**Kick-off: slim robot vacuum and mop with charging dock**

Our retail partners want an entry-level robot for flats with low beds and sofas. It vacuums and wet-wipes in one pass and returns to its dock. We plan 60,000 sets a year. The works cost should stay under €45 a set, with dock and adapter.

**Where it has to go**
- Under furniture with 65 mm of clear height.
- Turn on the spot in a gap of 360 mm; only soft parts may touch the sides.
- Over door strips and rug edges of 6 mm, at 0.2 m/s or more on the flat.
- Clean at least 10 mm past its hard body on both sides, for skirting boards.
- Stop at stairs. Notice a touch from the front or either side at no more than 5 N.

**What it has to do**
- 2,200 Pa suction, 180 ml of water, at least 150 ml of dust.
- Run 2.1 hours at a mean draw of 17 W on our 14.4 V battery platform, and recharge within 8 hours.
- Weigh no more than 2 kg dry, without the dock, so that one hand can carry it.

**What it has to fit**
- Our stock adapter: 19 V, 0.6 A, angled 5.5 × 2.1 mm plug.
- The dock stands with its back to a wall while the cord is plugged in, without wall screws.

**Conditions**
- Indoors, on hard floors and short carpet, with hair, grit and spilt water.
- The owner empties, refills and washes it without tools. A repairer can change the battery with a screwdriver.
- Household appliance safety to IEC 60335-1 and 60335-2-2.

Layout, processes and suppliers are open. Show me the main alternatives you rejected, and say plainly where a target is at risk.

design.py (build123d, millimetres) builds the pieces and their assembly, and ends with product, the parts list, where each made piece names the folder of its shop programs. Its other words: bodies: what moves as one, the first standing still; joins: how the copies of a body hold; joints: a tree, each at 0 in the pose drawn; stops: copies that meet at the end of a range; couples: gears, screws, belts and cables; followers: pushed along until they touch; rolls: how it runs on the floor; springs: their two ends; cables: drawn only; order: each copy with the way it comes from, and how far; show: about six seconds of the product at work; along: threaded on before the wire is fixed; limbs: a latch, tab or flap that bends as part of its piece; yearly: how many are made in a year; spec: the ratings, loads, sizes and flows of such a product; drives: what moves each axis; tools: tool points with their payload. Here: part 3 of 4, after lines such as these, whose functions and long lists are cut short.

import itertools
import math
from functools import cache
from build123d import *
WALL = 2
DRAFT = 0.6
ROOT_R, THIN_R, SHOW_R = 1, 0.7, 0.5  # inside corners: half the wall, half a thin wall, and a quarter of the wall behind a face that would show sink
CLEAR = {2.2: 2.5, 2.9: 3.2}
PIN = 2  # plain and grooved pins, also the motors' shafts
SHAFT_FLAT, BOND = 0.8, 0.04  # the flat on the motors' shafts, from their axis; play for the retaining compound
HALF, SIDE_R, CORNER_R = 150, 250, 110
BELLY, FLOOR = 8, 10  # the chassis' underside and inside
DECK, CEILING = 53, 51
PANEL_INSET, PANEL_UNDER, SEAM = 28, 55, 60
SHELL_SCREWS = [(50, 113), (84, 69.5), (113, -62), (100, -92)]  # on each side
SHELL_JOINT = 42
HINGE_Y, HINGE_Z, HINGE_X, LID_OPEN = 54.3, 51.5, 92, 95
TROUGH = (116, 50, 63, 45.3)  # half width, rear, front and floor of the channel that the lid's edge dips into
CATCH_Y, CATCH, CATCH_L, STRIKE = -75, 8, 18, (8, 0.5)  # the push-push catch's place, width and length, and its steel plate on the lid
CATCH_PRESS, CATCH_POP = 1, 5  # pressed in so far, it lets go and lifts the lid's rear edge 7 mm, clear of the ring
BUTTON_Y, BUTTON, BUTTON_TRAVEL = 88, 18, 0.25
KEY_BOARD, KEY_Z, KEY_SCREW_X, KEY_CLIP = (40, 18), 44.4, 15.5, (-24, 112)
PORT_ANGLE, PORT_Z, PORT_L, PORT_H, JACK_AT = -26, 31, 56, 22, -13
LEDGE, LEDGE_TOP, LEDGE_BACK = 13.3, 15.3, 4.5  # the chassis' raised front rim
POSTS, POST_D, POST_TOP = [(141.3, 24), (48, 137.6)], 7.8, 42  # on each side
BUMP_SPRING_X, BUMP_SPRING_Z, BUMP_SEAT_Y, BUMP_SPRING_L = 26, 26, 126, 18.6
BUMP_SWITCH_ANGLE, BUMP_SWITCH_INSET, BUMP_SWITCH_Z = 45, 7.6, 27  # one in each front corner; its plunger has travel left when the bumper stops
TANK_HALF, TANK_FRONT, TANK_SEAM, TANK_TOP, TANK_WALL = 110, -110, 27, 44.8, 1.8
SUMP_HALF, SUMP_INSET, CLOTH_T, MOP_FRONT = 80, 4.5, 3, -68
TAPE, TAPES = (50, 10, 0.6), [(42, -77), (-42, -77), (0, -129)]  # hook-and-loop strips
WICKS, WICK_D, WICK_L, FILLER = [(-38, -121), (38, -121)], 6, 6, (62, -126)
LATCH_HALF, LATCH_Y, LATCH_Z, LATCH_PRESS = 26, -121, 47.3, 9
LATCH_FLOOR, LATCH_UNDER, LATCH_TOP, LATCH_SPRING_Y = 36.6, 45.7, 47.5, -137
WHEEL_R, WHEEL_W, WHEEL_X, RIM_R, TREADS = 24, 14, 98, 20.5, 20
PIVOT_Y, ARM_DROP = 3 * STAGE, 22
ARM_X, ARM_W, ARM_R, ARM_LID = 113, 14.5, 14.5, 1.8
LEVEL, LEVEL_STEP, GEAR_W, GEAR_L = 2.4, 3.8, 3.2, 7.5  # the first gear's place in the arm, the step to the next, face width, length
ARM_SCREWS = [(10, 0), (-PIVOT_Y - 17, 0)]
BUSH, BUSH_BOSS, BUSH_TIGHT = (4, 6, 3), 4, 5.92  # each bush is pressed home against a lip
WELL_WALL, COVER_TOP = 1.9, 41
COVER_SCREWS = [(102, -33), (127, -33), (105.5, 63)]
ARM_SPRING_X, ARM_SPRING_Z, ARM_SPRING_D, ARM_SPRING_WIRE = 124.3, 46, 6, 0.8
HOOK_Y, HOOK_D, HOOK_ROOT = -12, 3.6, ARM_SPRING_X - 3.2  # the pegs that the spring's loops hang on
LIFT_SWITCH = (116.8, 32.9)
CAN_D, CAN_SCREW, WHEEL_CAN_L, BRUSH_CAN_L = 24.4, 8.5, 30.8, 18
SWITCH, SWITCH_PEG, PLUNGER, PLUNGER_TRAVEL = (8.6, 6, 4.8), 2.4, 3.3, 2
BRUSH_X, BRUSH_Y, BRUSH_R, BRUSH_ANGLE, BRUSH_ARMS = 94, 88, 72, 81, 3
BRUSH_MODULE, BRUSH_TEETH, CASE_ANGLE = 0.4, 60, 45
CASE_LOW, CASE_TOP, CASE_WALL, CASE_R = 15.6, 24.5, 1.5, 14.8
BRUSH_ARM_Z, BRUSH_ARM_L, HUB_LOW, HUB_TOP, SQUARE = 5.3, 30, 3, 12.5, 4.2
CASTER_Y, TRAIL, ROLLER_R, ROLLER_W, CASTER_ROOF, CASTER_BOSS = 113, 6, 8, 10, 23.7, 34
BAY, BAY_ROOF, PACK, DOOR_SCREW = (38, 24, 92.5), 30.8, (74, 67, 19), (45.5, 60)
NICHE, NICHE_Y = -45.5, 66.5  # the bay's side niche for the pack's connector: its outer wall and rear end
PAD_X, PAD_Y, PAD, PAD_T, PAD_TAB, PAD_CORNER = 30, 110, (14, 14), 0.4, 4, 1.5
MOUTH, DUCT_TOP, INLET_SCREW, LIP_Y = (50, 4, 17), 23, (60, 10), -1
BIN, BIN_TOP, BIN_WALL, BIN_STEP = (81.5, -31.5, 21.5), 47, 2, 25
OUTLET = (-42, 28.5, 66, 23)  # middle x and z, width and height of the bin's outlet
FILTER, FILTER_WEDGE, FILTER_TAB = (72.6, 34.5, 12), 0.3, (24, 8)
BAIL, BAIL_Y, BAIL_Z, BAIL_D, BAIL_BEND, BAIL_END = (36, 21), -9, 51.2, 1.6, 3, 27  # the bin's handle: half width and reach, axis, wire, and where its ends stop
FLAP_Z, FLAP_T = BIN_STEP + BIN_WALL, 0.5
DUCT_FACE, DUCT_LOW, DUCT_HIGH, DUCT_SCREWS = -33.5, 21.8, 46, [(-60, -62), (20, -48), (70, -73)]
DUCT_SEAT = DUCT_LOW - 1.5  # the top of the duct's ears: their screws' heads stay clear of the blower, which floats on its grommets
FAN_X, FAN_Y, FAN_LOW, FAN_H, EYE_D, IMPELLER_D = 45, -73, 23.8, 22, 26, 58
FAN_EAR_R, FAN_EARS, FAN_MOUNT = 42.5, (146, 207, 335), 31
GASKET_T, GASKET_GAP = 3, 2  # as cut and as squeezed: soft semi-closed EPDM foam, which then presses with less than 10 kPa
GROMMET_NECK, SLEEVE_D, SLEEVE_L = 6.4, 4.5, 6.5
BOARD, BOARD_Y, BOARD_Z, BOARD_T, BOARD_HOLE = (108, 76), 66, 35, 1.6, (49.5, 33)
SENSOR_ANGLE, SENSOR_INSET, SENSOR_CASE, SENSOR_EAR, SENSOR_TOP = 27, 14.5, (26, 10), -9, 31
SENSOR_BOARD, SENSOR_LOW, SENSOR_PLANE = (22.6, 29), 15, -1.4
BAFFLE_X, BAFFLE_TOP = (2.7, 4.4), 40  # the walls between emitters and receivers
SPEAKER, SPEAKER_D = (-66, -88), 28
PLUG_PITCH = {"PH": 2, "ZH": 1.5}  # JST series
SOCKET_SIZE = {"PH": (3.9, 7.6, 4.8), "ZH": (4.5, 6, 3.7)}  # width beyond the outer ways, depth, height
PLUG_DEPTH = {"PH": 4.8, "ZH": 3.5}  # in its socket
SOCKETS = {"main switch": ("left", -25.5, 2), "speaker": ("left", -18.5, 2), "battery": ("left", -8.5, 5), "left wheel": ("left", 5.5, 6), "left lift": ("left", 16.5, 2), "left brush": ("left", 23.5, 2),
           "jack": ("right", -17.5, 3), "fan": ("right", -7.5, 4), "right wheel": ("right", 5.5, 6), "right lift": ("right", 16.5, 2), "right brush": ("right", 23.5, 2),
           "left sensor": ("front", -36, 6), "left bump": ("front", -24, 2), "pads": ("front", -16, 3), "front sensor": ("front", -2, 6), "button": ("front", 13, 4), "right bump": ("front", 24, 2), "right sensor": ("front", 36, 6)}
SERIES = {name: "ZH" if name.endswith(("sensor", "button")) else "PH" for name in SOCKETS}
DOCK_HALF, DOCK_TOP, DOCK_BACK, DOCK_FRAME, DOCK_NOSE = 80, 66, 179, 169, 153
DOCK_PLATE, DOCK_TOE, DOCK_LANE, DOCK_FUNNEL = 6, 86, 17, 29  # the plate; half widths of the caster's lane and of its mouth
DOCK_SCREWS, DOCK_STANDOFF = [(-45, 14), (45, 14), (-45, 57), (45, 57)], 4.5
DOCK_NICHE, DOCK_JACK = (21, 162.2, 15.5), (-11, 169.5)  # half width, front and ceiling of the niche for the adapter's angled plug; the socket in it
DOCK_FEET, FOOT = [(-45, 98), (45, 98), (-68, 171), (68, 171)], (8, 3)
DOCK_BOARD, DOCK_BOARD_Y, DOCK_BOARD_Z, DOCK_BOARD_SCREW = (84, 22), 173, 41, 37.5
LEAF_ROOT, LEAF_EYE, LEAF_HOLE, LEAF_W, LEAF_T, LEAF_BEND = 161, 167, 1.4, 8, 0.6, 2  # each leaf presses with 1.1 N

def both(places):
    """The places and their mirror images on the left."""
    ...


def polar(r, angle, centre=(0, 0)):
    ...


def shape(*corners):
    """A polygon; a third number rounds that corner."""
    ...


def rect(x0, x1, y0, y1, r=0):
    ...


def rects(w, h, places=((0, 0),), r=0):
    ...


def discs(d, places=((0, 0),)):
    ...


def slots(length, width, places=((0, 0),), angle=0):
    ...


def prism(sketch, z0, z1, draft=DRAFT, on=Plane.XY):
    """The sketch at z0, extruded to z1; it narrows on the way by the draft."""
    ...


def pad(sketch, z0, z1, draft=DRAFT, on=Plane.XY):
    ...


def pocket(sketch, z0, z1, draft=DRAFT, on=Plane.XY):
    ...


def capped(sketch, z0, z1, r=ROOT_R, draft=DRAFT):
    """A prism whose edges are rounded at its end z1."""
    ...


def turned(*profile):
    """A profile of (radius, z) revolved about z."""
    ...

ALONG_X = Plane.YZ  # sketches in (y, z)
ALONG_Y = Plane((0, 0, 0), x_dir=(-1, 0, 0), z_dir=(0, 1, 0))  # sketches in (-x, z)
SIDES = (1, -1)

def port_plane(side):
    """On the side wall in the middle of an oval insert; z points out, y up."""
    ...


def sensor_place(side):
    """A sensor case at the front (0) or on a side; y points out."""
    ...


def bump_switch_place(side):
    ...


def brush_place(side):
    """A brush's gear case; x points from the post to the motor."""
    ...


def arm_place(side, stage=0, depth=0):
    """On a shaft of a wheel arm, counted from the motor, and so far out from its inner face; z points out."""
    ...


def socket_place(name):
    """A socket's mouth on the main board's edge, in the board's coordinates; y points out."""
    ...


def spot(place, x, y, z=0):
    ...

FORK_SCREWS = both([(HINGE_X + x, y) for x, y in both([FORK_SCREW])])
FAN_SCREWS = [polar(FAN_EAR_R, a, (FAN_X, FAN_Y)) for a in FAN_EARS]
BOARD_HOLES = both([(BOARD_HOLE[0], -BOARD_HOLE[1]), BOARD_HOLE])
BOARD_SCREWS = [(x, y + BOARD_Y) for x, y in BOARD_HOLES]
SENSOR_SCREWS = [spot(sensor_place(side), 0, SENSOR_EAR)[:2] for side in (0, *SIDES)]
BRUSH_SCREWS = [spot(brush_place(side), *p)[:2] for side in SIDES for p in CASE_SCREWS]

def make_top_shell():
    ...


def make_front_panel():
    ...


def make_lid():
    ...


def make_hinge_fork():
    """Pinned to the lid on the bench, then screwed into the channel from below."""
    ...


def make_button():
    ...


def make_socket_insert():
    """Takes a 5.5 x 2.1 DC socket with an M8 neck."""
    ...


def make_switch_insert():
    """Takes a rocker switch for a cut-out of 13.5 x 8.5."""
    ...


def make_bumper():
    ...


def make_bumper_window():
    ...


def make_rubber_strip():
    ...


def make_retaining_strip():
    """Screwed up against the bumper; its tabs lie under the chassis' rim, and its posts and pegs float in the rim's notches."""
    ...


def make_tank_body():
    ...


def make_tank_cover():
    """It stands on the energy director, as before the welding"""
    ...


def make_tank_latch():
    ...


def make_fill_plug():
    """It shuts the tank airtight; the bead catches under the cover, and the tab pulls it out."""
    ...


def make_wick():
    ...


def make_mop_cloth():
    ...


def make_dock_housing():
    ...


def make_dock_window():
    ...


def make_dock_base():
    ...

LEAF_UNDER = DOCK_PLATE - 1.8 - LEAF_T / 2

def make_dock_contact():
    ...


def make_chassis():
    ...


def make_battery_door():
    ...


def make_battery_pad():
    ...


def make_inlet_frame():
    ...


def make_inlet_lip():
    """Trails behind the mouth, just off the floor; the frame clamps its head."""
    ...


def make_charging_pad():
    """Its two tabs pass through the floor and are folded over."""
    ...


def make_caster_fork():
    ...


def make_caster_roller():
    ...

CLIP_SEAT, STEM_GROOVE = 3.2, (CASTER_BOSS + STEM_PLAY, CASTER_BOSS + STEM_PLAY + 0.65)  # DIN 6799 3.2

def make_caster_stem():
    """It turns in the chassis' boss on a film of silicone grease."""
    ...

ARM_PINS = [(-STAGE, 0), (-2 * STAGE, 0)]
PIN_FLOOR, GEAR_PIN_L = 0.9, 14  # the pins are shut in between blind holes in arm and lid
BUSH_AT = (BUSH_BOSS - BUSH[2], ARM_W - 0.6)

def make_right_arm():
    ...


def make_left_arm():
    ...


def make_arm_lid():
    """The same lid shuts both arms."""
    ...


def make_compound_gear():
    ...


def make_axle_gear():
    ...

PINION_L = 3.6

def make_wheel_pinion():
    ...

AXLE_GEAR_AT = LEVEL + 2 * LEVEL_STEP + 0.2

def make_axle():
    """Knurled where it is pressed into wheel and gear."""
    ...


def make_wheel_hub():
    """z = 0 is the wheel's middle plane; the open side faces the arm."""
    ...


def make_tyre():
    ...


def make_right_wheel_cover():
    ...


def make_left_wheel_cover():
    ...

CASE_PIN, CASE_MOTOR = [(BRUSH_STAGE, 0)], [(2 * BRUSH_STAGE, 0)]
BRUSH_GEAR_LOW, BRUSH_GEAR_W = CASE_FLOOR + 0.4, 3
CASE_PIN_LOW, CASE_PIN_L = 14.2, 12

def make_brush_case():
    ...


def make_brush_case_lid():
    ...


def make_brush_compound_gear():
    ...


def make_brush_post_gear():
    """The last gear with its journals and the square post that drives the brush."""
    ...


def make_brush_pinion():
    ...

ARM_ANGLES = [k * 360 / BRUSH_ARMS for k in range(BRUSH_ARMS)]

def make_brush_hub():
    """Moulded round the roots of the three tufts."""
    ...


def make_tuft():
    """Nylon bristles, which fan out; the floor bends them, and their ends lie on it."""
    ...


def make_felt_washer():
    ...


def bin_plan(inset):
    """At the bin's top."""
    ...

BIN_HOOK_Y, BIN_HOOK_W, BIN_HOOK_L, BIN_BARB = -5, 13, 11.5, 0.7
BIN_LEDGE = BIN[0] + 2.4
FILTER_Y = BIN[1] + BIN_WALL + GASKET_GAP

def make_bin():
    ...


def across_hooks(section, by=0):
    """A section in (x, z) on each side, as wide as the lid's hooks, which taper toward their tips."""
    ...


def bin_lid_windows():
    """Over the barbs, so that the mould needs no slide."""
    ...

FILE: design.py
def make_bin_lid():
    top, arm, catch = BIN_TOP + BIN_WALL, BIN_LEDGE + 0.2, BIN_TOP - BIN_HOOK_L
    with BuildPart() as lid:
        pad(bin_plan(0) + rects(2 * arm + 3, BIN_HOOK_W + 7, [(0, BIN_HOOK_Y)]), BIN_TOP, top, 0)
        pad(bin_plan(BIN_WALL + 0.1) - bin_plan(BIN_WALL + 1.3) - rect(-BIN[0] - 1, 0, BIN[1] - 1, FILTER_Y + FILTER[2] + 1.5), BIN_TOP, BIN_TOP - 2, 0)
        # long hooks, each with a lead-in and a tab for the finger
        hook = [(arm, BIN_TOP), (arm, catch), (BIN_LEDGE - BIN_BARB, catch), (BIN_LEDGE - BIN_BARB, catch - 0.5), (arm + 0.1, catch - 2.7), (arm + 0.15, catch - 4.5), (arm + 1.3, catch - 4.5), (arm + 1.5, BIN_TOP)]
        add(across_hooks(hook))
        add(bin_lid_windows(), mode=Mode.SUBTRACT)
        # ears and rests for the handle, and a dish where a finger gets under it
        pad(rects(3, 6, both([(BAIL[0] - BAIL_BEND - 1.5, BAIL_Y)])), top, BAIL_Z + 2.8)
        pocket(discs(BAIL_D + 0.3, [(BAIL_Y, BAIL_Z)]), -BAIL[0], BAIL[0], 0, ALONG_X)
        pad(rects(1.5, 3, both([(BAIL_END - 4, BAIL_Y + s * BAIL[1]) for s in SIDES])), top, BAIL_Z - BAIL_D / 2, 0)
        pad(bin_dish_plan(1.7), BIN_TOP, top - 6.7)
        add(bin_dish(), mode=Mode.SUBTRACT)
        pad(rects(12, 1.5, both([(MOUTH[0], BIN[2] - 3)])), top, PANEL_UNDER - 0.3, 1)  # the robot's lid shuts over these, and keeps the bin down on its gasket
    return lid.part


def bin_dish_plan(by):
    return rect(-16 - by, 16 + by, BAIL_Y + 4 - by, BAIL_Y + BAIL[1] + 1.6 + by, 4 + by)


def bin_dish():
    return prism(bin_dish_plan(0), BIN_TOP + BIN_WALL, BIN_TOP + BIN_WALL - 5)


BAIL_PATH = [(-BAIL_END, 0), (-BAIL[0], 0), (-BAIL[0], BAIL[1]), BAIL, (BAIL[0], 0), (BAIL_END, 0)]


def make_bin_handle():
    """A bail of hard-drawn wire, sprung open to go into the ears of the bin's lid; it folds flat either way."""
    with BuildPart() as bail:
        with BuildLine():
            FilletPolyline(*BAIL_PATH, radius=BAIL_BEND)
        sweep(ALONG_X.offset(-BAIL_END) * discs(BAIL_D))
    return bail.part


def make_inlet_flap():
    """Bonded along its front edge; the air lifts it."""
    with BuildPart() as flap:
        pad(rect(-MOUTH[0] - 2, MOUTH[0] + 2, MOUTH[1] - 0.5, MOUTH[2] + 1.6, 1.5), FLAP_Z, FLAP_Z + FLAP_T, 0)
    return flap.part


def make_filter_frame():
    """z = 0 lies on its seal; the grid at the other face backs the mesh, and two wedges there take up the guides' draft."""
    w, h, depth = FILTER
    with BuildPart() as frame:
        pad(rects(w, h, r=2), 0, depth)
        pocket(rects(w - 3, h - 3, r=0.8), 0, depth - 1.3)
        pocket(rects(20.5, h - 7, [(-22.5, 0), (0, 0), (22.5, 0)], 1.5), depth, depth - 1.3, 0)
        rise = lambda y: depth + FILTER_WEDGE - 0.03 + (h / 2 - y) * math.tan(math.radians(2 * DRAFT))
        wedge = shape((2 - h / 2, depth), (h / 2 - 2, depth), (h / 2 - 2, rise(h / 2 - 2)), (2 - h / 2, rise(2 - h / 2)))
        for side in SIDES:
            pad(wedge, side * (w / 2 - 2.4), side * (w / 2 - 0.4), 0, ALONG_X)
        pad(rects(FILTER_TAB[0], 1.8, [(0, 1.1 - h / 2)]), depth, depth + FILTER_TAB[1])  # at its top: a finger hooks under it and pulls the filter out
    return frame.part


def make_filter_foam():
    with BuildPart() as foam:
        pad(rects(FILTER[0] - 3.2, FILTER[1] - 3.2, r=1), 0, GASKET_T, 0)
    return foam.part


def gasket(w, h, web):
    with BuildPart() as foam:
        pad(rects(w + 2 * web, h + 2 * web, r=web + 1) - rects(w, h, r=2), 0, GASKET_T, 0)
    return foam.part


def make_inlet_gasket():
    return gasket(2 * MOUTH[0] - 1, MOUTH[2] - MOUTH[1] - 3.5, 3)


def make_outlet_gasket():
    return gasket(OUTLET[2], OUTLET[3], 4)


def make_filter_gasket():
    """Bonded to the element's rim, and covers the frame's too; element, foam and mesh come out of the frame for cleaning."""
    with BuildPart() as foam:
        pad(rects(FILTER[0], FILTER[1], r=2) - rects(OUTLET[2], FILTER[1] - 7, r=2), 0, GASKET_T, 0)
    return foam.part


def make_duct_gasket():
    with BuildPart() as foam:
        pad(duct_plan(-0.3) - duct_plan(3.2), 0, GASKET_T, 0)
    return foam.part


def make_fan_gasket():
    with BuildPart() as foam:
        pad(discs(EYE_D + 11) - discs(EYE_D), 0, GASKET_T, 0)
    return foam.part


def duct_plan(inset):
    left, right, corner = OUTLET[0] - OUTLET[2] / 2 - 5 + inset, OUTLET[0] + OUTLET[2] / 2 + 5 - inset, max(2.6 - inset, 1.2)
    return shape((left, DUCT_FACE - inset, corner), (left, DUCT_FACE - 16 + inset, corner), (-56 + inset / 2, DUCT_FACE - 16 + inset, 1 + inset), (-34 + inset / 2, FAN_Y - 13 + inset, 8),
                 (FAN_X - 20 + inset / 2, FAN_Y - 13 + inset, 1 + inset), (FAN_X - 12 + inset / 2, FAN_Y - 20 + inset),
                 (FAN_X + 20 - inset, FAN_Y - 20 + inset, 16 - inset), (FAN_X + 20 - inset, FAN_Y + 20 - inset, 16 - inset), (right, FAN_Y + 20 - inset, 1 + inset), (right, DUCT_FACE - inset, corner))


def riser_plan(inset):
    return rects(OUTLET[2] + 10 - 2 * inset, 16 - 2 * inset, [(OUTLET[0], DUCT_FACE - 8)], max(2.6 - inset, 1.2))


@cache
def duct_room():
    return [*capped(duct_plan(1.8), FLOOR, DUCT_LOW - 1.8, THIN_R), *capped(riser_plan(1.8), FLOOR, DUCT_HIGH - 1.8, THIN_R)]


def make_fan_duct():
    """Open below: the chassis' floor shuts it, through a gasket. It leads from the bin's outlet to the blower's eye."""
    x, z, w, h = OUTLET
    with BuildPart() as duct:
        pad(duct_plan(0), FLOOR, DUCT_LOW)
        add(capped(riser_plan(0), FLOOR, DUCT_HIGH, WALL))
        pad(duct_ears(), DUCT_SEAT, DUCT_SEAT - 2, 0)
        add(duct_room(), mode=Mode.SUBTRACT)
        pocket(rects(2 * HALF, 2 * HALF), FLOOR, FLOOR + GASKET_GAP, 0)
        pocket(discs(EYE_D, [(FAN_X, FAN_Y)]), DUCT_LOW, DUCT_LOW - 2, 0)
        pocket(discs(CLEAR[2.9], DUCT_SCREWS), DUCT_SEAT, DUCT_SEAT - 2, 0)
        pocket(rects(w, h, [(-x, z)], 3), DUCT_FACE + 1, DUCT_FACE - 2.4, 0, ALONG_Y)
    return duct.part


def duct_ears():
    (ax, ay), (bx, by), (cx, cy) = DUCT_SCREWS
    return slots(20, 7.4, [(ax + 6.3, ay)]) + slots(13, 7.4, [(bx, by - 2.8)], 90) + slots(13, 7.4, [(cx - 2.8, cy)])


def make_sensor_case():
    """Black. Two baffles part the emitters from the receivers over most of the board's height, and each half of the drop sensor looks through a hole of its own."""
    (w, d), (inner, outer) = SENSOR_CASE, BAFFLE_X
    top, back, face = SENSOR_TOP + 1.6, SENSOR_PLANE - BOARD_T / 2, SENSOR_PLANE + BOARD_T / 2
    with BuildPart() as case:
        pad(rects(w + 0.4, d + 0.4, r=2.2), top, LEDGE)
        pad(slots(10, 5.6, [(0, SENSOR_EAR + 2.2)], 90), top, SENSOR_TOP, 0)
        add(sensor_room(), mode=Mode.SUBTRACT)
        pocket(discs(CLEAR[2.2], [(0, SENSOR_EAR)]), top, SENSOR_TOP, 0)
        # ribs that the board slides down between
        pad(rects(2, 2, both([(w / 2 - 1.6, back - 1)])) + rects(2, 1.5, both([(w / 2 - 1.6, face + 0.75)])), SENSOR_LOW, SENSOR_TOP - 2)
        baffles = prism(rects(outer - inner, 7.3, both([((inner + outer) / 2, face + 3.75)])), SENSOR_LOW, BAFFLE_TOP)
        add(Part(baffles) - Part(prism(rect(-w, w, d / 2 - 0.5, d), LEDGE, top, 0)))
        fillet([edge for edge in case.edges() if edge.length > 15 and inner - 0.5 < abs(edge.center().X) < outer + 0.5 and edge.center().Y > d / 4], THIN_R)
        pocket(rects(4.2, 3.8, both([(outer + 2.1, face + 2)]), 0.6), SENSOR_LOW + THIN_R, LEDGE, 0)
    return case.part


def sensor_room():
    return capped(rects(SENSOR_CASE[0] - 2.6, SENSOR_CASE[1] - 2.2, r=1), SENSOR_TOP + 1.6, SENSOR_LOW, THIN_R)


# ======================================================================== boards

KEY_HOLES, DOCK_HOLES = both([(KEY_SCREW_X, 0)]), both([(DOCK_BOARD_SCREW, 0)])
BOARD_CORNER = 1
# where wires are soldered in
SENSOR_WIRES, SENSOR_WIRE_Y = [(k - 2.5) * 2.8 for k in range(6)], 12
KEY_WIRES, KEY_WIRE_Y = (-11.5, -8.7, -5.9, -3.1), 6.6
DOCK_WIRE_X, DOCK_WIRE_Y = 2.2, -7


def bare_board(size, holes=(), d=0):
    with BuildPart() as board:
        pad(rects(*size, r=BOARD_CORNER), 0, BOARD_T, 0)
        if holes:
            pocket(discs(d, holes), 0, BOARD_T, 0)
    return board.part


def make_main_board():
    return bare_board(BOARD, BOARD_HOLES, 3.2)


def make_button_board():
    return bare_board(KEY_BOARD, KEY_HOLES, 2.7)


def make_sensor_board():
    return bare_board(SENSOR_BOARD)


def make_dock_board():
    return bare_board(DOCK_BOARD, DOCK_HOLES, 2.7)


# ======================================================================== bought parts


def pan_screw(d, length, head, high, point):
    """With a cross recess; the origin is under the head."""
    with BuildPart() as screw:
        add(turned((0, -length), (point[0] / 2, -length), (d / 2, point[1] - length), (d / 2, 0), (head / 2, 0), (head / 2, high * 0.55), (head * 0.32, high), (0, high)))
        pocket(rects(head * 0.5, d * 0.2) + rects(d * 0.2, head * 0.5), high, high * 0.45, 0)
    return screw.part


def tapping_screw(d, length):
    return pan_screw(d, length, round(1.9 * d, 1), 0.83 * d, (0.2 * d, 0.8 * d))


def make_flange_screw():
    """It carries no torque, and locks in the thread that it forms in the nylon post."""
    with BuildPart() as screw:
        add(tapping_screw(2.2, 6.5))
        pad(discs(6), 0, 0.5, 0)
    return screw.part


def machine_screw(d, length):
    return pan_screw(d, length, {2: 4, 3: 5.6}[d], 0.8 * d, (0.76 * d, 0.12 * d))


def dowel(length):
    with BuildPart() as pin:
        Cylinder(PIN / 2, length, align=(Align.CENTER, Align.CENTER, Align.MIN))
        chamfer(pin.edges().filter_by(GeomType.CIRCLE), 0.2)
    return pin.part


def ring(outer, bore, length):
    """Bushes and discs, and coil springs at their fitted length."""
    with BuildPart() as tube:
        pad(discs(outer) - discs(bore) if bore else discs(outer), 0, length, 0)
    return tube.part


def can_motor(length, screw):
    """The front face is z = 0; the can lies below it."""
    r = CAN_D / 2
    with BuildPart() as motor:
        add(turned((1.03, 1.7), (3.2, 1.7), (3.2, 0), (r, 0, 0.8), (r, 2.5 - length), (r - 0.4, 2.5 - length), (r - 0.4, -length), (3.2, -length), (3.2, -length - 1), (1.03, -length - 1)))
        pocket(discs(screw, [(0, -CAN_SCREW), (0, CAN_SCREW)]), 0, -3.5, 0)
        pad(rects(0.5, 2, both([(8.5, 0)])), -length, -length - 2, 0)
    return motor.part

def make_wheel_motor():
    """With the encoder's Hall board on its terminals."""
    back = -WHEEL_CAN_L - 2
    with BuildPart() as motor:
        add(can_motor(WHEEL_CAN_L, 3))
        pad(discs(CAN_D - 1.4) - discs(4), back, back - 1.2, 0)
        pad(rects(3, 1.6, [(0, 8.2), (8.2, 0)]), back - 1.2, back - 4.6, 0)
    return motor.part


def motor_shaft(seat, *tail):
    """A 2 mm shaft with a flat as long as its pinion."""
    end = seat + PINION_L
    with BuildPart() as rotor:
        add(turned((0, end), (PIN / 2 - 0.1, end), (PIN / 2, end - 0.1), *tail))
        pocket(rect(SHAFT_FLAT, PIN, -PIN, PIN), seat, end, 0)
    return rotor.part


def make_wheel_rotor():
    """With the encoder's magnet disc."""
    tail = -WHEEL_CAN_L - 7
    return motor_shaft(LEVEL - 0.2, (PIN / 2, tail + 3), (6, tail + 3), (6, tail), (0, tail))


def make_brush_rotor():
    return motor_shaft(1.8, (PIN / 2, -BRUSH_CAN_L - 1), (0, -BRUSH_CAN_L - 1))


def volute(inset):
    """The blower's spiral; it opens toward +x."""
    with BuildSketch() as plan:
        with BuildLine():
            radii = [32.4 + 4.6 * k / 6 - inset for k in range(7)]
            points = [polar(r, 20 - k * 290 / 6) for k, r in enumerate(radii)]
            for k in (0, 2, 4):
                ThreePointArc(*points[k:k + 3])
            Polyline(points[6], (46 + inset, points[6][1]), (46 + inset, 17 + inset), (points[0][0] - 1.5, 17 + inset), points[0])
        make_face()
    return plan.sketch


def make_blower():
    """Volute with the brushless motor on top; the eye looks down."""
    ears = [polar(FAN_EAR_R, a) for a in FAN_EARS]
    low = FAN_MOUNT + 2 - FAN_LOW
    with BuildPart() as blower:
        pad(volute(0), 0, FAN_H, 0)
        for a in FAN_EARS:
            pad(slots(17, 10.4, [polar(FAN_EAR_R - 3.3, a)], a), low, low + 2, 0)
        pocket(volute(1.4), 1.4, FAN_H - 1.4, 0)
        pad(discs(32), FAN_H, FAN_H + 4.4, 5)
        pad(discs(20), FAN_H, FAN_H - 7, 0)
        pocket(discs(EYE_D), 0, 1.4, 0)
        pocket(discs(3.05), FAN_H - 7, FAN_H + 3, 0)
        pocket(discs(GROMMET_NECK, ears), low, low + 2, 0)
    return blower.part


def make_impeller():
    r, eye = IMPELLER_D / 2, EYE_D / 2
    with BuildPart() as impeller:
        add(turned((0, 10), (3, 10), (11, 13.2), (r, 13.2), (r, 14.4), (1.5, 14.4), (1.5, FAN_H + 2.8), (0, FAN_H + 2.8)))
        add(turned((eye, 2), (eye + 1, 2), (eye + 3, 4.2), (r, 6.8), (r, 7.8), (eye + 2.4, 5.2), (eye, 3)))
        blade = shape(polar(eye + 2.6, 0), polar(22, 27), polar(r - 0.2, 47), polar(r - 0.2, 49.5), polar(22, 30.5), polar(eye + 2.6, 5))
        add([solid.rotate(Axis.Z, 40 * k) for solid in prism(blade, 4.7, 13.5, 0) for k in range(9)])
    return impeller.part


def make_grommet():
    bore, neck = SLEEVE_D / 2, GROMMET_NECK / 2
    with BuildPart() as grommet:
        add(turned((bore, 0), (4.5, 0), (4.5, 2), (neck, 2), (neck, 4), (4.5, 4), (4.5, 6), (bore, 6)))
    return grommet.part


def make_grommet_sleeve():
    """The screw is tight on it, and leaves the rubber free."""
    with BuildPart() as sleeve:
        add(turned((1.55, 0), (SLEEVE_D / 2, 0), (SLEEVE_D / 2, 6), (4, 6), (4, SLEEVE_L), (1.55, SLEEVE_L)))
    return sleeve.part


def make_battery():
    """Four 18650 cells side by side in a sleeve, with the protection board on their ends."""
    w, length, h = PACK
    with BuildPart() as pack:
        for k in range(4):
            pad(discs(h, [((k - 1.5) * (w - h) / 3, h / 2)]), -length / 2 + 2, length / 2, 0, ALONG_Y)
        pad(rects(w - h, h - 3, [(0, h / 2)]), -length / 2, length / 2, 0, ALONG_Y)
    return pack.part


def make_switch():
    """A subminiature microswitch; its plunger points along +y from the face at y = 0."""
    w, d, h = SWITCH
    with BuildPart() as switch:
        pad(rect(-w / 2, w / 2, -d, 0, 0.5), 0, h, 0)
        pad(rects(0.8, 2, both([(3, -d - 1)])), h / 2 - 0.2, h / 2 + 0.2, 0)
        pocket(discs(1.55, both([(SWITCH_PEG, -d / 2)])), 0, h, 0)
        pocket(discs(1.66, [(0, h / 2)]), 0, -2.5 - PLUNGER_TRAVEL, 0, ALONG_Y)
    return switch.part


def make_plunger():
    with BuildPart() as plunger:
        pad(discs(1.6, [(0, SWITCH[2] / 2)]), -2.5, PLUNGER, 0, ALONG_Y)
        fillet(plunger.edges().sort_by(Axis.Y)[-1], 0.7)
    return plunger.part


def make_catch():
    """A push-push catch; the top of its flange is z = 0."""
    with BuildPart() as catch:
        pad(rects(CATCH + 2, CATCH + 2), 0, -1, 0)
        pad(rects(CATCH, CATCH), -1, -CATCH_L, 0)
        pad(rects(CATCH + 1, 3), -3.05, -5.4, 8)  # the barbs
        pocket(discs(5.1), 0, -10 - CATCH_PRESS, 0)
    return catch.part


def make_catch_plunger():
    """Its tip is a magnet."""
    with BuildPart() as plunger:
        pad(discs(5), -10, PANEL_UNDER - STRIKE[1] - DECK, 0)
    return plunger.part


def make_tape():
    with BuildPart() as tape:
        pad(rects(*TAPE[:2]), 0, TAPE[2], 0)
    return tape.part


def make_key_switch():
    with BuildPart() as switch:
        pad(rects(6, 6), 0, 3.5, 0)
        pocket(discs(3.56), 3.5, 2 - BUTTON_TRAVEL, 0)
    return switch.part


def make_main_switch():
    """The panel's face is z = 0."""
    with BuildPart() as switch:
        pad(rects(15, 10.5, r=0.6), 0, 1.5, 0)
        pad(rects(13.4, 8.4), 0, -9, 0)
        pad(shape((-5.5, 1.5), (5.5, 1.5), (5.5, 3.9), (0, 2.4), (-5.5, 1.9)), -3.6, 3.6, 0, Plane.XZ)
        pad(rects(0.6, 3.6, both([(2.5, 0)])), -9, -13, 0)
        pad(rects(14.4, 3), -1.65, -4, 8)  # the catches
    return switch.part


def make_jack():
    with BuildPart() as jack:
        add(turned((0, -13), (3.25, -13), (3.25, -8), (4, -8), (4, 0), (5, 0), (5, 2), (2.85, 2), (2.85, -7), (1, -7), (1, 0.8, 0.8), (0, 0.8)))
    return jack.part


def make_jack_nut():
    with BuildPart() as nut:
        with BuildSketch():
            RegularPolygon(6.5, 6, major_radius=False)
            Circle(4, mode=Mode.SUBTRACT)
        extrude(amount=4)
    return nut.part


def make_e_clip():
    with BuildPart() as clip:
        pad(discs(7) - discs(CLIP_SEAT) - shape((0.8, -1.35), (3.7, -1.75), (3.7, 1.75), (0.8, 1.35)), 0, 0.6, 0)
    return clip.part


def make_speaker():
    """Its cone faces the floor."""
    r = SPEAKER_D / 2
    with BuildPart() as speaker:
        add(turned((0, 1), (4, 2), (r - 1.5, 0), (r, 0), (r, 5), (0, 5)))
    return speaker.part


def make_pleated_filter():
    w, h, depth = FILTER[0] - 3.1, FILTER[1] - 3.1, 7.4
    pleats = [(-w / 2 + 0.5 + k * (w - 1) / 30, 0.5 if k % 2 else depth - 1.1) for k in range(31)]
    with BuildPart() as element:
        pad(rects(w, h, r=0.9) - rects(w - 2, h - 2), 0, depth, 0)
        pad(shape(*pleats, *[(x, z + 0.8) for x, z in reversed(pleats)]), -h / 2 + 0.5, h / 2 - 0.5, 0, Plane.XZ)
    return element.part


def make_mesh():
    with BuildPart() as mesh:
        pad(rects(FILTER[0] - 3.4, FILTER[1] - 3.4, r=1), 0, 0.3, 0)
    return mesh.part


def make_foot():
    with BuildPart() as foot:
        pad(discs(FOOT[0]), 0, -FOOT[1], 12)
    return foot.part


def socket(ways, series="PH"):
    """JST PH or ZH, side entry: the mouth is at y = 0, the board's face at z = 0."""
    (ends, length, h), depth, row = SOCKET_SIZE[series], PLUG_DEPTH[series], (ways - 1) * PLUG_PITCH[series]
    with BuildPart() as housing:
        pad(rects(row + ends, length, [(0, -length / 2)]), 0, h, 0)
        pocket(rects(row + 2.9, depth, [(0, -depth / 2)]), 0.5, h - 0.5, 0)
        pocket(rect(-0.6, 0.6, -depth, 0), h - 0.5, h, 0)  # the key's slot
    return housing.part


def plug(ways, series="PH"):
    w, depth, h = (ways - 1) * PLUG_PITCH[series] + 2.94, PLUG_DEPTH[series], SOCKET_SIZE[series][2]
    with BuildPart() as housing:
        pad(rect(-w / 2, w / 2, -depth, 2), 0.5, h - 0.5, 0)
        pad(rect(-0.5, 0.5, -depth, 2), h - 0.5, h, 0)
        pad(rect(-w / 2 - 0.4, w / 2 + 0.4, 1.2, 2), 0.2, h, 0)
    return housing.part


# ======================================================================== where the pieces sit

HOME = Location()
DOWN, FORWARD, REARWARD = Rot(180, 0, 0), Rot(-90, 0, 0), Rot(90, 0, 0)  # turn a piece's z that way
RIGHTWARD = Rot(0, 90, 0)
BIN_TILT = Rot(DRAFT, 0, 0)
LOOP_END = (HOOK_D + ARM_SPRING_WIRE) / 2
ARM_SPRING_Y, ARM_SPRING_L = HOOK_Y - LOOP_END, PIVOT_Y - HOOK_Y + 2 * LOOP_END
LATCH_SPRING_L = LATCH_UNDER - LATCH_FLOOR
SPRINGS = {  # wire, outside, active coils, free length, fitted length, ends
    "Arm spring": (ARM_SPRING_WIRE, ARM_SPRING_D, 45, 46, ARM_SPRING_L, "hooks"),  # 10.2 N, which is 5 N at the tyre: the robot's weight keeps the arms on their stops and presses the cloth
    "Bumper spring": (0.35, 5, 12, 26, BUMP_SPRING_L, "closed"),
    "Latch spring": (0.6, 6, 5, 13, LATCH_SPRING_L, "closed")}  # 3.5 to 5 N at the finger


def coil(name):
    wire, outer, _, _, fitted, _ = SPRINGS[name]
    return ring(outer, outer - 2 * wire, fitted)


def make_arm_spring():
    with BuildPart() as spring:
        add(coil("Arm spring"))
        pocket(discs(HOOK_D, [(0, LOOP_END), (0, ARM_SPRING_L - LOOP_END)]), -ARM_SPRING_D, ARM_SPRING_D, 0, Plane.XZ)  # the eyes of its loops
    return spring.part


def make_bumper_spring():
    return coil("Bumper spring")


def make_latch_spring():
    return coil("Latch spring")


def at(places, z, turn=HOME):
    return [Pos(x, y, z) * turn for x, y in places]


def on_arm(side, places, depth):
    return [arm_place(side, 0, depth) * Pos(x, y) for x, y in places]


def wheel_place(side):
    return Pos(side * (WHEEL_X + WHEEL_W / 2), 0, WHEEL_R) * Rot(0, side * 90, 0)


def brush_turn(side):
    return Pos(side * BRUSH_X, BRUSH_Y) * Rot(0, 0, 90 - side * (90 - BRUSH_ANGLE))


def post_gear_place(side):
    """The left gear is turned so that its square fits the left brush; that is a whole number of teeth."""
    return brush_place(side) * Rot(0, 0, 0 if side > 0 else 2 * (90 - BRUSH_ANGLE + CASE_ANGLE) - 90)


def brush_motor_place(side):
    return brush_place(side) * Pos(*CASE_MOTOR[0], CASE_TOP + CASE_WALL) * DOWN


def sensor_board_place(side):
    return sensor_place(side) * Pos(0, SENSOR_PLANE - BOARD_T / 2, SENSOR_LOW + SENSOR_BOARD[1] / 2) * ALONG_Y.location


def jack_place():
    return port_plane(1).location * Pos(JACK_AT, 0, -3.6)


def dock_wall_place(x, z):
    """On the outer face of the dock's back wall."""
    return Pos(x, DOCK_BACK + 1.9 - (z - DOCK_PLATE) * math.tan(math.radians(DRAFT)), z) * FORWARD


def mouth(name, out=0):
    """A point in line with a plug on the main board."""
    return spot(MAIN_BOARD * socket_place(name), 0, 2 + out, BOARD_T + SOCKET_SIZE[SERIES[name]][2] / 2)


MAIN_BOARD = Pos(0, BOARD_Y, BOARD_Z)
FAN = Pos(FAN_X, FAN_Y, FAN_LOW)
PACK_WAYS = SOCKETS["battery"][2]
PACK_PLUG = Pos(NICHE, NICHE_Y + 12.5, BELLY) * Rot(0, DRAFT, 0) * Pos(0.02, 0, BAY_ROOF - BELLY - 6.1) * RIGHTWARD  # on the niche's side wall
FILTER_PLACE = Pos(OUTLET[0], FILTER_Y, FLOOR + BIN_WALL) * BIN_TILT * Pos(0, 0, FILTER[1] / 2 + 0.1) * FORWARD
MAIN_SWITCH = port_plane(-1).location * Pos(-JACK_AT, 0, -5)
SWITCHES = [*[Pos(s * LIFT_SWITCH[0], LIFT_SWITCH[1], COVER_TOP) for s in SIDES], *[bump_switch_place(s) * Pos(0, 0, BUMP_SWITCH_Z) for s in SIDES]]
KEY = Pos(0, BUTTON_Y, KEY_Z + BOARD_T)
KINDS = {**{f"{n}-way": (n, "PH") for n in (2, 3, 4, 5, 6)}, **{f"{n}-way ZH": (n, "ZH") for n in (4, 6)}}
LEADS = {kind: [name for name, (_, _, ways) in SOCKETS.items() if (ways, SERIES[name]) == KINDS[kind]] for kind in KINDS}
DOCK_SOCKET = Pos(*DOCK_JACK, DOCK_NICHE[2]) * DOWN


def on_board(kind):
    return [MAIN_BOARD * Pos(0, 0, BOARD_T) * socket_place(name) for name in LEADS[kind]]


if __name__ == "__main__":
    screw_29, screw_22 = tapping_screw(2.9, 9.5), tapping_screw(2.2, 6.5)
    pin_16, tape, bush, jack, jack_nut = dowel(16), make_tape(), ring(BUSH[1], BUSH[0], BUSH[2]), make_jack(), make_jack_nut()
    copies = lambda piece, places: [place * piece for place in places]
    assembly = Compound(children=[
        HOME * make_chassis(),  # Chassis-1
        HOME * make_top_shell(),  # Top shell-1
        *copies(screw_29, at(both(SHELL_SCREWS), SHELL_JOINT - WALL, DOWN)),  # Shell screw
        HOME * make_front_panel(),  # Front panel-1
        HOME * make_lid(),  # Lid-1
        *copies(pin_16, [Pos(x - 8, HINGE_Y, HINGE_Z) * RIGHTWARD for x in (HINGE_X, -HINGE_X)]),  # Hinge pin
        *copies(make_hinge_fork(), at(both([(HINGE_X, 0)]), 0)),  # Hinge fork
        *copies(screw_22, at(FORK_SCREWS, TROUGH[3] - 2.4, DOWN)),  # Hinge screw
        Pos(0, CATCH_Y, DECK) * make_catch(),  # Catch-1
        Pos(0, CATCH_Y, DECK) * make_catch_plunger(),  # Catch plunger-1
        Pos(0, CATCH_Y, PANEL_UNDER - STRIKE[1]) * ring(STRIKE[0], 0, STRIKE[1]),  # Strike plate-1
        Pos(0, BUTTON_Y) * make_button(),  # Button-1
        Pos(0, BUTTON_Y, KEY_Z) * make_button_board(),  # Button board-1
        KEY * make_key_switch(),  # Key switch-1
        KEY * Pos(0, 0, 2) * ring(3.5, 0, 3),  # Key plunger-1
        *copies(screw_22, at(both([(KEY_SCREW_X, BUTTON_Y)]), KEY_Z, DOWN)),  # Button board screw
        port_plane(1).location * make_socket_insert(),  # Socket insert-1
        port_plane(-1).location * make_switch_insert(),  # Switch insert-1
        MAIN_SWITCH * make_main_switch(),  # Main switch-1
        *copies(jack, [jack_place(), DOCK_SOCKET]),  # DC socket
        *copies(jack_nut, [jack_place() * Pos(0, 0, -5.7), DOCK_SOCKET * Pos(0, 0, -5.8)]),  # Socket nut
        HOME * make_bumper(),  # Bumper-1
        HOME * make_bumper_window(),  # Bumper window-1
        HOME * make_rubber_strip(),  # Rubber strip-1
        HOME * make_retaining_strip(),  # Retaining strip-1
        *copies(screw_22, at(both(POSTS), POST_TOP - 1.5, DOWN)),  # Strip screw
        *copies(make_bumper_spring(), at(both([(BUMP_SPRING_X, BUMP_SEAT_Y)]), BUMP_SPRING_Z, FORWARD)),  # Bumper spring
        *copies(make_switch(), SWITCHES),  # Microswitch
        *copies(make_plunger(), SWITCHES),  # Microswitch plunger
        HOME * make_tank_body(),  # Tank body-1
        HOME * make_tank_cover(),  # Tank cover-1
        HOME * make_tank_latch(),  # Tank latch-1
        Pos(-14, LATCH_Y, LATCH_Z) * RIGHTWARD * dowel(28),  # Latch pin-1
        Pos(0, LATCH_SPRING_Y, LATCH_FLOOR) * make_latch_spring(),  # Latch spring-1
        Pos(*FILLER, TANK_TOP - 1.8) * make_fill_plug(),  # Fill plug-1
        *copies(make_wick(), at(WICKS, CLOTH_T)),  # Wick
        HOME * make_mop_cloth(),  # Mop cloth-1
        *copies(tape, at(TAPES, CLOTH_T)),  # Loop strip
        *copies(tape, at(TAPES, CLOTH_T + TAPE[2])),  # Hook strip
        arm_place(1) * make_right_arm(),  # Right arm-1
        Plane((-ARM_X, PIVOT_Y, WHEEL_R), x_dir=(0, 1, 0), z_dir=(1, 0, 0)).location * make_left_arm(),  # Left arm-1
        *copies(make_arm_lid(), [arm_place(s) for s in SIDES]),  # Arm lid
        *copies(screw_22, [p for s in SIDES for p in on_arm(s, ARM_SCREWS, ARM_W + ARM_LID)]),  # Arm screw
        *copies(make_wheel_motor(), [arm_place(s) for s in SIDES]),  # Wheel motor
        *copies(make_wheel_rotor(), [arm_place(s) for s in SIDES]),  # Wheel rotor
        *copies(machine_screw(3, 5), [p for s in SIDES for p in on_arm(s, [(0, -CAN_SCREW), (0, CAN_SCREW)], WALL)]),  # Wheel motor screw
        *copies(make_wheel_pinion(), [arm_place(s, 0, LEVEL - 0.2) for s in SIDES]),  # Wheel pinion
        *copies(dowel(GEAR_PIN_L), [p for s in SIDES for p in on_arm(s, ARM_PINS, PIN_FLOOR)]),  # Gear pin
        *copies(make_compound_gear(), [arm_place(s, k + 1, LEVEL + k * LEVEL_STEP) for s in SIDES for k in (0, 1)]),  # Compound gear
        *copies(make_axle_gear(), [arm_place(s, 3, AXLE_GEAR_AT) for s in SIDES]),  # Axle gear
        *copies(make_axle(), [arm_place(s, 3) for s in SIDES]),  # Axle
        *copies(bush, [arm_place(s, 3, depth) for s in SIDES for depth in BUSH_AT]),  # Axle bush
        *copies(make_wheel_hub(), [wheel_place(s) for s in SIDES]),  # Wheel hub
        *copies(make_tyre(), [wheel_place(s) for s in SIDES]),  # Tyre
        HOME * make_right_wheel_cover(),  # Right wheel cover-1
        HOME * make_left_wheel_cover(),  # Left wheel cover-1
        *copies(screw_29, at(both(COVER_SCREWS), WHEEL_R + WALL)),  # Cover screw
        *copies(make_arm_spring(), at(both([(ARM_SPRING_X, ARM_SPRING_Y)]), ARM_SPRING_Z, FORWARD * Rot(0, 0, 90))),  # Arm spring
        *copies(make_brush_case(), [brush_place(s) for s in SIDES]),  # Brush case
        *copies(make_brush_case_lid(), [brush_place(s) for s in SIDES]),  # Brush case lid
        *copies(tapping_screw(2.2, 9.5), at(BRUSH_SCREWS, CASE_TOP + CASE_WALL)),  # Brush case screw
        *copies(can_motor(BRUSH_CAN_L, 2), [brush_motor_place(s) for s in SIDES]),  # Brush motor
        *copies(make_brush_rotor(), [brush_motor_place(s) for s in SIDES]),  # Brush rotor
        *copies(machine_screw(2, 4), [brush_motor_place(s) * Pos(0, k * CAN_SCREW, CASE_WALL) for s in SIDES for k in SIDES]),  # Brush motor screw
        *copies(make_brush_pinion(), [brush_motor_place(s) * Pos(0, 0, 1.8) for s in SIDES]),  # Brush pinion
        *copies(dowel(CASE_PIN_L), [brush_place(s) * Pos(*CASE_PIN[0], CASE_PIN_LOW) for s in SIDES]),  # Brush gear pin
        *copies(make_brush_compound_gear(), [brush_place(s) * Pos(*CASE_PIN[0], BRUSH_GEAR_LOW) for s in SIDES]),  # Brush compound gear
        *copies(make_brush_post_gear(), [post_gear_place(s) for s in SIDES]),  # Brush post gear
        *copies(make_felt_washer(), at(both([(BRUSH_X, BRUSH_Y)]), HUB_TOP)),  # Felt washer
        *copies(make_brush_hub(), [brush_turn(s) for s in SIDES]),  # Brush hub
        *copies(make_tuft(), [brush_turn(s) * Rot(0, 0, a) for s in SIDES for a in ARM_ANGLES]),  # Tuft
        *copies(make_flange_screw(), at(both([(BRUSH_X, BRUSH_Y)]), BRUSH_ARM_Z, DOWN)),  # Brush screw
        Pos(0, CASTER_Y) * make_caster_fork(),  # Caster fork-1
        Pos(0, CASTER_Y) * make_caster_stem(),  # Caster stem-1
        Pos(0, CASTER_Y, STEM_GROOVE[0] + 0.02) * make_e_clip(),  # Caster clip-1
        Pos(0, CASTER_Y - TRAIL, ROLLER_R) * RIGHTWARD * make_caster_roller(),  # Caster roller-1
        Pos(-8, CASTER_Y - TRAIL, ROLLER_R) * RIGHTWARD * pin_16,  # Roller pin-1
        *copies(make_charging_pad(), at(both([(PAD_X, PAD_Y)]), 0)),  # Charging pad
        Pos(0, (BAY[1] + BAY[2]) / 2, FLOOR) * make_battery(),  # Battery-1
        Pos(0, (BAY[1] + BAY[2]) / 2, BAY_ROOF - GASKET_T) * make_battery_pad(),  # Battery pad-1
        PACK_PLUG * socket(PACK_WAYS),  # Battery socket-1
        PACK_PLUG * plug(PACK_WAYS),  # Battery plug-1
        HOME * make_battery_door(),  # Battery door-1
        *copies(screw_29, at(both([DOOR_SCREW]), FLOOR + 0.6, DOWN)),  # Door screw
        HOME * make_inlet_frame(),  # Inlet frame-1
        Pos(0, LIP_Y) * make_inlet_lip(),  # Inlet lip-1
        *copies(screw_29, at(both([INLET_SCREW]), BELLY - 1.6, DOWN)),  # Inlet screw
        Pos(0, (MOUTH[1] + MOUTH[2] + 0.5) / 2, DUCT_TOP) * make_inlet_gasket(),  # Inlet gasket-1
        HOME * make_bin(),  # Bin-1
        HOME * make_bin_lid(),  # Bin lid-1
        Pos(0, BAIL_Y, BAIL_Z) * make_bin_handle(),  # Bin handle-1
        HOME * make_inlet_flap(),  # Inlet flap-1
        FILTER_PLACE * make_filter_frame(),  # Filter frame-1
        FILTER_PLACE * Pos(0, 0, FILTER[2] - 1.6) * make_mesh(),  # Filter mesh-1
        FILTER_PLACE * Pos(0, 0, 7.4) * make_filter_foam(),  # Filter foam-1
        FILTER_PLACE * make_pleated_filter(),  # Pleated filter-1
        FILTER_PLACE * Pos(0, 0, -GASKET_T) * make_filter_gasket(),  # Filter gasket-1
        Pos(0, 0, FLOOR) * make_duct_gasket(),  # Duct gasket-1
        HOME * make_fan_duct(),  # Fan duct-1
        *copies(screw_29, at(DUCT_SCREWS, DUCT_SEAT)),  # Duct screw
        Pos(OUTLET[0], DUCT_FACE, FLOOR) * BIN_TILT * Pos(0, 0, OUTLET[1] - FLOOR) * FORWARD * make_outlet_gasket(),  # Outlet gasket-1
        Pos(FAN_X, FAN_Y, DUCT_LOW) * make_fan_gasket(),  # Fan gasket-1
        FAN * make_blower(),  # Blower-1
        FAN * make_impeller(),  # Impeller-1
        *copies(make_grommet(), at(FAN_SCREWS, FAN_MOUNT)),  # Grommet
        *copies(make_grommet_sleeve(), at(FAN_SCREWS, FAN_MOUNT)),  # Grommet sleeve
        *copies(tapping_screw(2.9, 13), at(FAN_SCREWS, FAN_MOUNT + SLEEVE_L)),  # Fan screw
        Pos(*SPEAKER, FLOOR) * make_speaker(),  # Speaker-1
        *copies(make_sensor_case(), [sensor_place(s) for s in (0, *SIDES)]),  # Sensor case
        *copies(make_sensor_board(), [sensor_board_place(s) for s in (0, *SIDES)]),  # Sensor board
        *copies(screw_22, at(SENSOR_SCREWS, SENSOR_TOP + 1.6)),  # Sensor screw
        MAIN_BOARD * make_main_board(),  # Main board-1
        *copies(screw_29, at(BOARD_SCREWS, BOARD_Z + BOARD_T)),  # Board screw
        *copies(socket(2), on_board("2-way")),  # Socket 2-way
        *copies(socket(3), on_board("3-way")),  # Socket 3-way
        *copies(socket(4), on_board("4-way")),  # Socket 4-way
        *copies(socket(5), on_board("5-way")),  # Socket 5-way
        *copies(socket(6), on_board("6-way")),  # Socket 6-way
        *copies(socket(4, "ZH"), on_board("4-way ZH")),  # Socket 4-way ZH
        *copies(socket(6, "ZH"), on_board("6-way ZH")),  # Socket 6-way ZH
        *copies(plug(2), on_board("2-way")),  # Plug 2-way
        *copies(plug(3), on_board("3-way")),  # Plug 3-way
        *copies(plug(4), on_board("4-way")),  # Plug 4-way
        *copies(plug(5), on_board("5-way")),  # Plug 5-way
        *copies(plug(6), on_board("6-way")),  # Plug 6-way
        *copies(plug(4, "ZH"), on_board("4-way ZH")),  # Plug 4-way ZH
        *copies(plug(6, "ZH"), on_board("6-way ZH")),  # Plug 6-way ZH
        HOME * make_dock_base(),  # Dock base-1
        HOME * make_dock_housing(),  # Dock housing-1
        HOME * make_dock_window(),  # Dock window-1
        *copies(screw_29, [dock_wall_place(*p) for p in DOCK_SCREWS]),  # Dock screw
        Pos(0, DOCK_BOARD_Y + BOARD_T, DOCK_BOARD_Z) * REARWARD * make_dock_board(),  # Dock board-1
        *copies(screw_22, at(both([(DOCK_BOARD_SCREW, DOCK_BOARD_Y + BOARD_T)]), DOCK_BOARD_Z, FORWARD)),  # Dock board screw
        *copies(make_dock_contact(), at(both([(PAD_X, 0)]), 0)),  # Dock contact
        *copies(screw_22, at(both([(PAD_X, LEAF_ROOT)]), LEAF_UNDER - LEAF_T / 2, DOWN)),  # Contact screw
        *copies(make_foot(), at(DOCK_FEET, FOOT[1])),  # Dock foot
    ])


# ======================================================================== product

X, Y, Z = [1, 0, 0], [0, 1, 0], [0, 0, 1]
NAMED = {1: "right", -1: "left"}
WHITE, BLACK, SMOKE, GLASS = "#f1f1f3 plastic", "#1b1b1d plastic", "#3c5668 plastic", "#121214 plastic"


def made(name, material, finish, **more):
    return {name: {"folder": name.lower().replace(" ", "_"), "material": material, "finish": finish, **more}}


def bought(name, what, finish=None, material=None, grams=None, **more):
    known = {"finish": finish, "material": material, "grams": grams}
    return {name: {"bought": what, **{k: v for k, v in known.items() if v}, **more}}


def some(name, *numbers):
    return [f"{name}-{n}" for n in numbers]


def every(name, count):
    return some(name, *range(1, count + 1))


def put(names, way=Z, travel=60, **more):
    return {"put": [names] if isinstance(names, str) else names, "from": list(way), "travel": travel, **more}


def back(way):
    return [-v for v in way]


def motor_threads(d, pitch):
    return [{"male": False, "d": d, "pitch": pitch, "from": [0, y, 0], "to": [0, y, -3.5]} for y in (-CAN_SCREW, CAN_SCREW)]


WHEEL_MOTOR = "DC motor 370, 12 V 2 W, 6400 rpm, with Hall encoder and a flat on its shaft"
BRUSH_MOTOR = "DC motor 310, 12 V 0.6 W, 4000 rpm, with a flat on its shaft"
BLOWER = "brushless suction motor 14.4 V 18 W with ball bearings, impeller and volute, 2200 Pa"
MICROSWITCH, KEY_SWITCH = "subminiature microswitch 30 V 0.1 A", "tactile switch 6 x 6 x 5"
PUSH_CATCH = "magnetic push-push latch, snap-in, 8 x 8 x 18, stroke 5 mm, holds 6 N"
HOOK_AND_LOOP = "hook-and-loop tape 50 x 10, mated pair, the hook side self-adhesive"

pieces = {
    **made("Chassis", "ABS", BLACK), **made("Top shell", "ABS", WHITE), **made("Front panel", "PC", "#e6b9b9 plastic"), **made("Lid", "PC", "#c9b6c2 plastic"),
    **made("Hinge fork", "ABS", WHITE), **made("Button", "PC", "#f6f6f6 plastic"), **made("Socket insert", "ABS", BLACK), **made("Switch insert", "ABS", BLACK),
    **made("Bumper", "ABS", WHITE), **made("Bumper window", "PC", "#2a2a2e plastic"), **made("Retaining strip", "ABS", BLACK),
    **made("Tank body", "ABS", SMOKE), **made("Tank cover", "ABS", SMOKE), **made("Tank latch", "acetal (POM)", "#4a4a4a plastic"), **made("Fill plug", "silicone", "#3a78b5 rubber"),
    **made("Wick", "felt", "white felt"), **made("Mop cloth", "fabric", "#55585c fabric"),
    **made("Right arm", "ABS", BLACK), **made("Left arm", "ABS", BLACK), **made("Arm lid", "ABS", BLACK), **made("Right wheel cover", "ABS", BLACK), **made("Left wheel cover", "ABS", BLACK),
    **made("Wheel pinion", "brass C360", "brass"), **made("Compound gear", "acetal (POM)", "white plastic"), **made("Axle gear", "PA6", "#e8e0c8 plastic"), **made("Axle", "cold-heading steel C10C", "nickel"),
    **made("Wheel hub", "ABS", "#8a8d91 plastic"), **made("Tyre", "TPE", "black rubber"),
    **made("Brush case", "acetal (POM)", BLACK), **made("Brush case lid", "acetal (POM)", BLACK), **made("Brush pinion", "brass C360", "brass"), **made("Brush compound gear", "acetal (POM)", "white plastic"),
    **made("Brush post gear", "PA6", "#e8e0c8 plastic"), **made("Felt washer", "felt", "grey felt"), **made("Brush hub", "TPE", "black rubber"),
    **made("Caster fork", "acetal (POM)", BLACK), **made("Caster roller", "PA6", "white plastic"), **made("Caster stem", "cold-heading steel C10C", "zinc steel"),
    **made("Charging pad", "brass C260", "nickel", set=True), **made("Battery door", "ABS", BLACK), **made("Battery pad", "foam", "dark grey foam"),
    **made("Inlet frame", "ABS", "#55585c plastic"), **made("Inlet lip", "TPE", "#d9772b rubber"), **made("Inlet gasket", "foam", "dark grey foam"), **made("Outlet gasket", "foam", "dark grey foam"),
    **made("Filter gasket", "foam", "dark grey foam"), **made("Duct gasket", "foam", "dark grey foam"), **made("Fan gasket", "foam", "dark grey foam"),
    **made("Bin", "ABS", "clear"), **made("Bin lid", "ABS", "clear"), **made("Inlet flap", "rubber EPDM", "#d9772b rubber"), **made("Filter frame", "ABS", "#4aa3df plastic"), **made("Filter foam", "foam", "black foam"),
    **made("Bin handle", "stainless steel 304", "stainless steel", flexible=True), **made("Fan duct", "ABS", BLACK), **made("Sensor case", "ABS", BLACK),
    **made("Main board", "FR4", "green"), **made("Button board", "FR4", "green"), **made("Sensor board", "FR4", "green"), **made("Dock board", "FR4", "green"),
    **made("Arm spring", "spring steel", "steel"), **made("Bumper spring", "stainless steel 304", "stainless steel"), **made("Latch spring", "stainless steel 304", "stainless steel"),

    **made("Dock base", "ABS", "#3a3a3c plastic"), **made("Dock housing", "ABS", "#4a4a4c plastic"), **made("Dock window", "PC", GLASS), **made("Dock contact", "phosphor bronze", "nickel", flexible=True),
    **bought("Wheel motor", WHEEL_MOTOR, "zinc steel", "steel", 47, threads=motor_threads(3, 0.5)), **bought("Wheel rotor", WHEEL_MOTOR, "steel", "steel", 3),
    **bought("Brush motor", BRUSH_MOTOR, "zinc steel", "steel", 26, threads=motor_threads(2, 0.4)), **bought("Brush rotor", BRUSH_MOTOR, "steel", "steel", 0.6),
    **bought("Blower", BLOWER, "#9a9da1 plastic", "PBT-GF30", 80), **bought("Impeller", BLOWER, BLACK, "PBT-GF30", 28),
    **bought("Battery", "lithium-ion pack, four 18650 cells, 14.4 V 2600 mAh, with protection board and thermistor", "#2a62c9 plastic", "PVC", 195),
    **bought("Microswitch", MICROSWITCH, BLACK, "PBT-GF30", 0.4), **bought("Microswitch plunger", MICROSWITCH, "red plastic", "acetal (POM)", 0.05),
    **bought("Key switch", KEY_SWITCH, BLACK, "PBT-GF30", 0.25), **bought("Key plunger", KEY_SWITCH, BLACK, "PA6", 0.05),
    **bought("Main switch", "miniature rocker switch 15 x 10.5, 3 A", BLACK, "PA6", 2), **bought("DC socket", "JACK 5.5x2.1", "blackened steel"), **bought("Socket nut", "ISO4035 M8x1"),
    **bought("Speaker", "speaker 28 mm, 8 ohm 0.5 W", "#2b2b2b plastic", "ABS", 6),
    **bought("Catch", PUSH_CATCH, BLACK, "acetal (POM)", 1.3), **bought("Catch plunger", PUSH_CATCH, BLACK, "acetal (POM)", 0.5), **bought("Strike plate", "self-adhesive steel strike disc 8 x 0.5", "nickel", "steel", 0.2),
    **bought("Hook strip", HOOK_AND_LOOP, "#202020 fabric", "fabric", 0.15), **bought("Loop strip", HOOK_AND_LOOP, "#202020 fabric", "fabric", 0.15),
    **bought("Axle bush", "sintered bronze bush 4 x 6 x 3", "bronze", "sintered bronze", 0.33), **bought("Grommet", "rubber grommet 9 x 6, bore 4.5", "black rubber", "rubber", 0.28),
    **bought("Grommet sleeve", "flanged spacer 4.5 x 6.5, bore 3.1", "brass", "brass C360", 0.6),
    **bought("Battery socket", "wire-to-wire socket, 2 mm pitch, 5 ways", "white plastic", "PA6", 0.5), **bought("Battery plug", "JST PH plug, 5 ways, on the pack's lead", "#efe9d8 plastic", "PA6", 0.3),
    **bought("Rubber strip", "self-adhesive EPDM buffer profile 4.3 x 2, cut to length", "black rubber", "rubber EPDM", 4.4),
    **bought("Tuft", "tuft of nylon bristles 0.2 mm", "#1d1d1d plastic", "PA6", 0.4, flexible=True),
    **bought("Pleated filter", "pleated paper filter element 69.5 x 31.4 x 7.4", "white paper", "card", 2), **bought("Filter mesh", "nylon filter mesh, cut to size", "#d8d8d8 fabric", "fabric", 0.2),
    **bought("Caster clip", "DIN6799 3.2"), **bought("Dock foot", "FOOT 8x3"),
    **bought("Hinge pin", "grooved pin ISO 8742, 2 x 16, knurled in the middle", "steel", "steel", 0.39), **bought("Roller pin", "grooved pin ISO 8741, 2 x 16, knurled at one end", "steel", "steel", 0.39),
    **bought("Gear pin", "ISO2338 2x14"), **bought("Brush gear pin", "ISO2338 2x12"), **bought("Latch pin", "grooved pin ISO 8741, 2 x 28, stainless, knurled at one end", "stainless steel", "stainless steel 304", 0.69),
    **{f"{n} screw": {"bought": "TAPPING 2.9x9.5"} for n in ("Shell", "Cover", "Door", "Inlet", "Duct", "Board", "Dock")},
    **{f"{n} screw": {"bought": "TAPPING 2.2x6.5"} for n in ("Hinge", "Button board", "Strip", "Arm", "Sensor", "Dock board", "Contact")},
    **bought("Brush case screw", "TAPPING 2.2x9.5"), **bought("Fan screw", "TAPPING 2.9x13"),
    **bought("Brush screw", "flange-head screw for plastics 2.2 x 6.5", "zinc steel", "steel", 0.35, threads=[{"male": True, "d": 2.2, "pitch": -0.8, "from": [0, 0, 0], "to": [0, 0, -6.5]}]),
    **bought("Wheel motor screw", "ISO7045 M3x5"), **bought("Brush motor screw", "ISO7045 M2x4"),  # both with a locking patch on the thread
    **{f"Socket {kind}": {"bought": f"JST {series} socket, {n} ways, side entry", "finish": "white plastic", "material": "PA6", "grams": 0.05 * n * PLUG_PITCH[series]} for kind, (n, series) in KINDS.items()},
    **{f"Plug {kind}": {"bought": f"JST {series} plug, {n} ways", "finish": "#efe9d8 plastic", "material": "PA6", "grams": 0.03 * n * PLUG_PITCH[series]} for kind, (n, series) in KINDS.items()},
}

DOCK = ["Dock base-1", "Dock housing-1", "Dock window-1", "Dock board-1", "DC socket-2", "Socket nut-2", *every("Dock screw", 4), *every("Dock board screw", 2), *every("Dock contact", 2), *every("Contact screw", 2), *every("Dock foot", 4)]
bodies = {
    "frame": ["Chassis-1"],
    "lid": ["Lid-1", "Strike plate-1", *every("Hinge pin", 2)],
    "catch": ["Catch plunger-1"],
    "button": ["Button-1", "Key plunger-1"],  # the button only rests on the key, and floats up without it
    "bumper": ["Bumper-1", "Bumper window-1", "Rubber strip-1", "Retaining strip-1", *every("Strip screw", 4)],
    "tank": ["Tank body-1", "Tank cover-1", "Latch pin-1", "Latch spring-1", "Fill plug-1", "Mop cloth-1", *every("Wick", 2), *every("Hook strip", 3), *every("Loop strip", 3)],
    "latch": ["Tank latch-1"],
    "bin": ["Bin-1", "Bin lid-1", "Inlet flap-1", "Filter frame-1", "Filter mesh-1", "Filter foam-1", "Pleated filter-1", "Filter gasket-1"],
    "handle": ["Bin handle-1"],
    "impeller": ["Impeller-1"],
    "caster": ["Caster fork-1", "Caster stem-1", "Caster clip-1", "Roller pin-1"],
    "roller": ["Caster roller-1"],
    "dock": DOCK,
}


def joint(name, kind, on, moves, place, axis, reach=None, **more):
    return {"name": name, "type": kind, "on": on, "moves": moves, "at": list(place), "axis": list(axis), **({"range": reach} if reach else {}), **more}


BUMPER_YAW = 0.44  # at half its travel
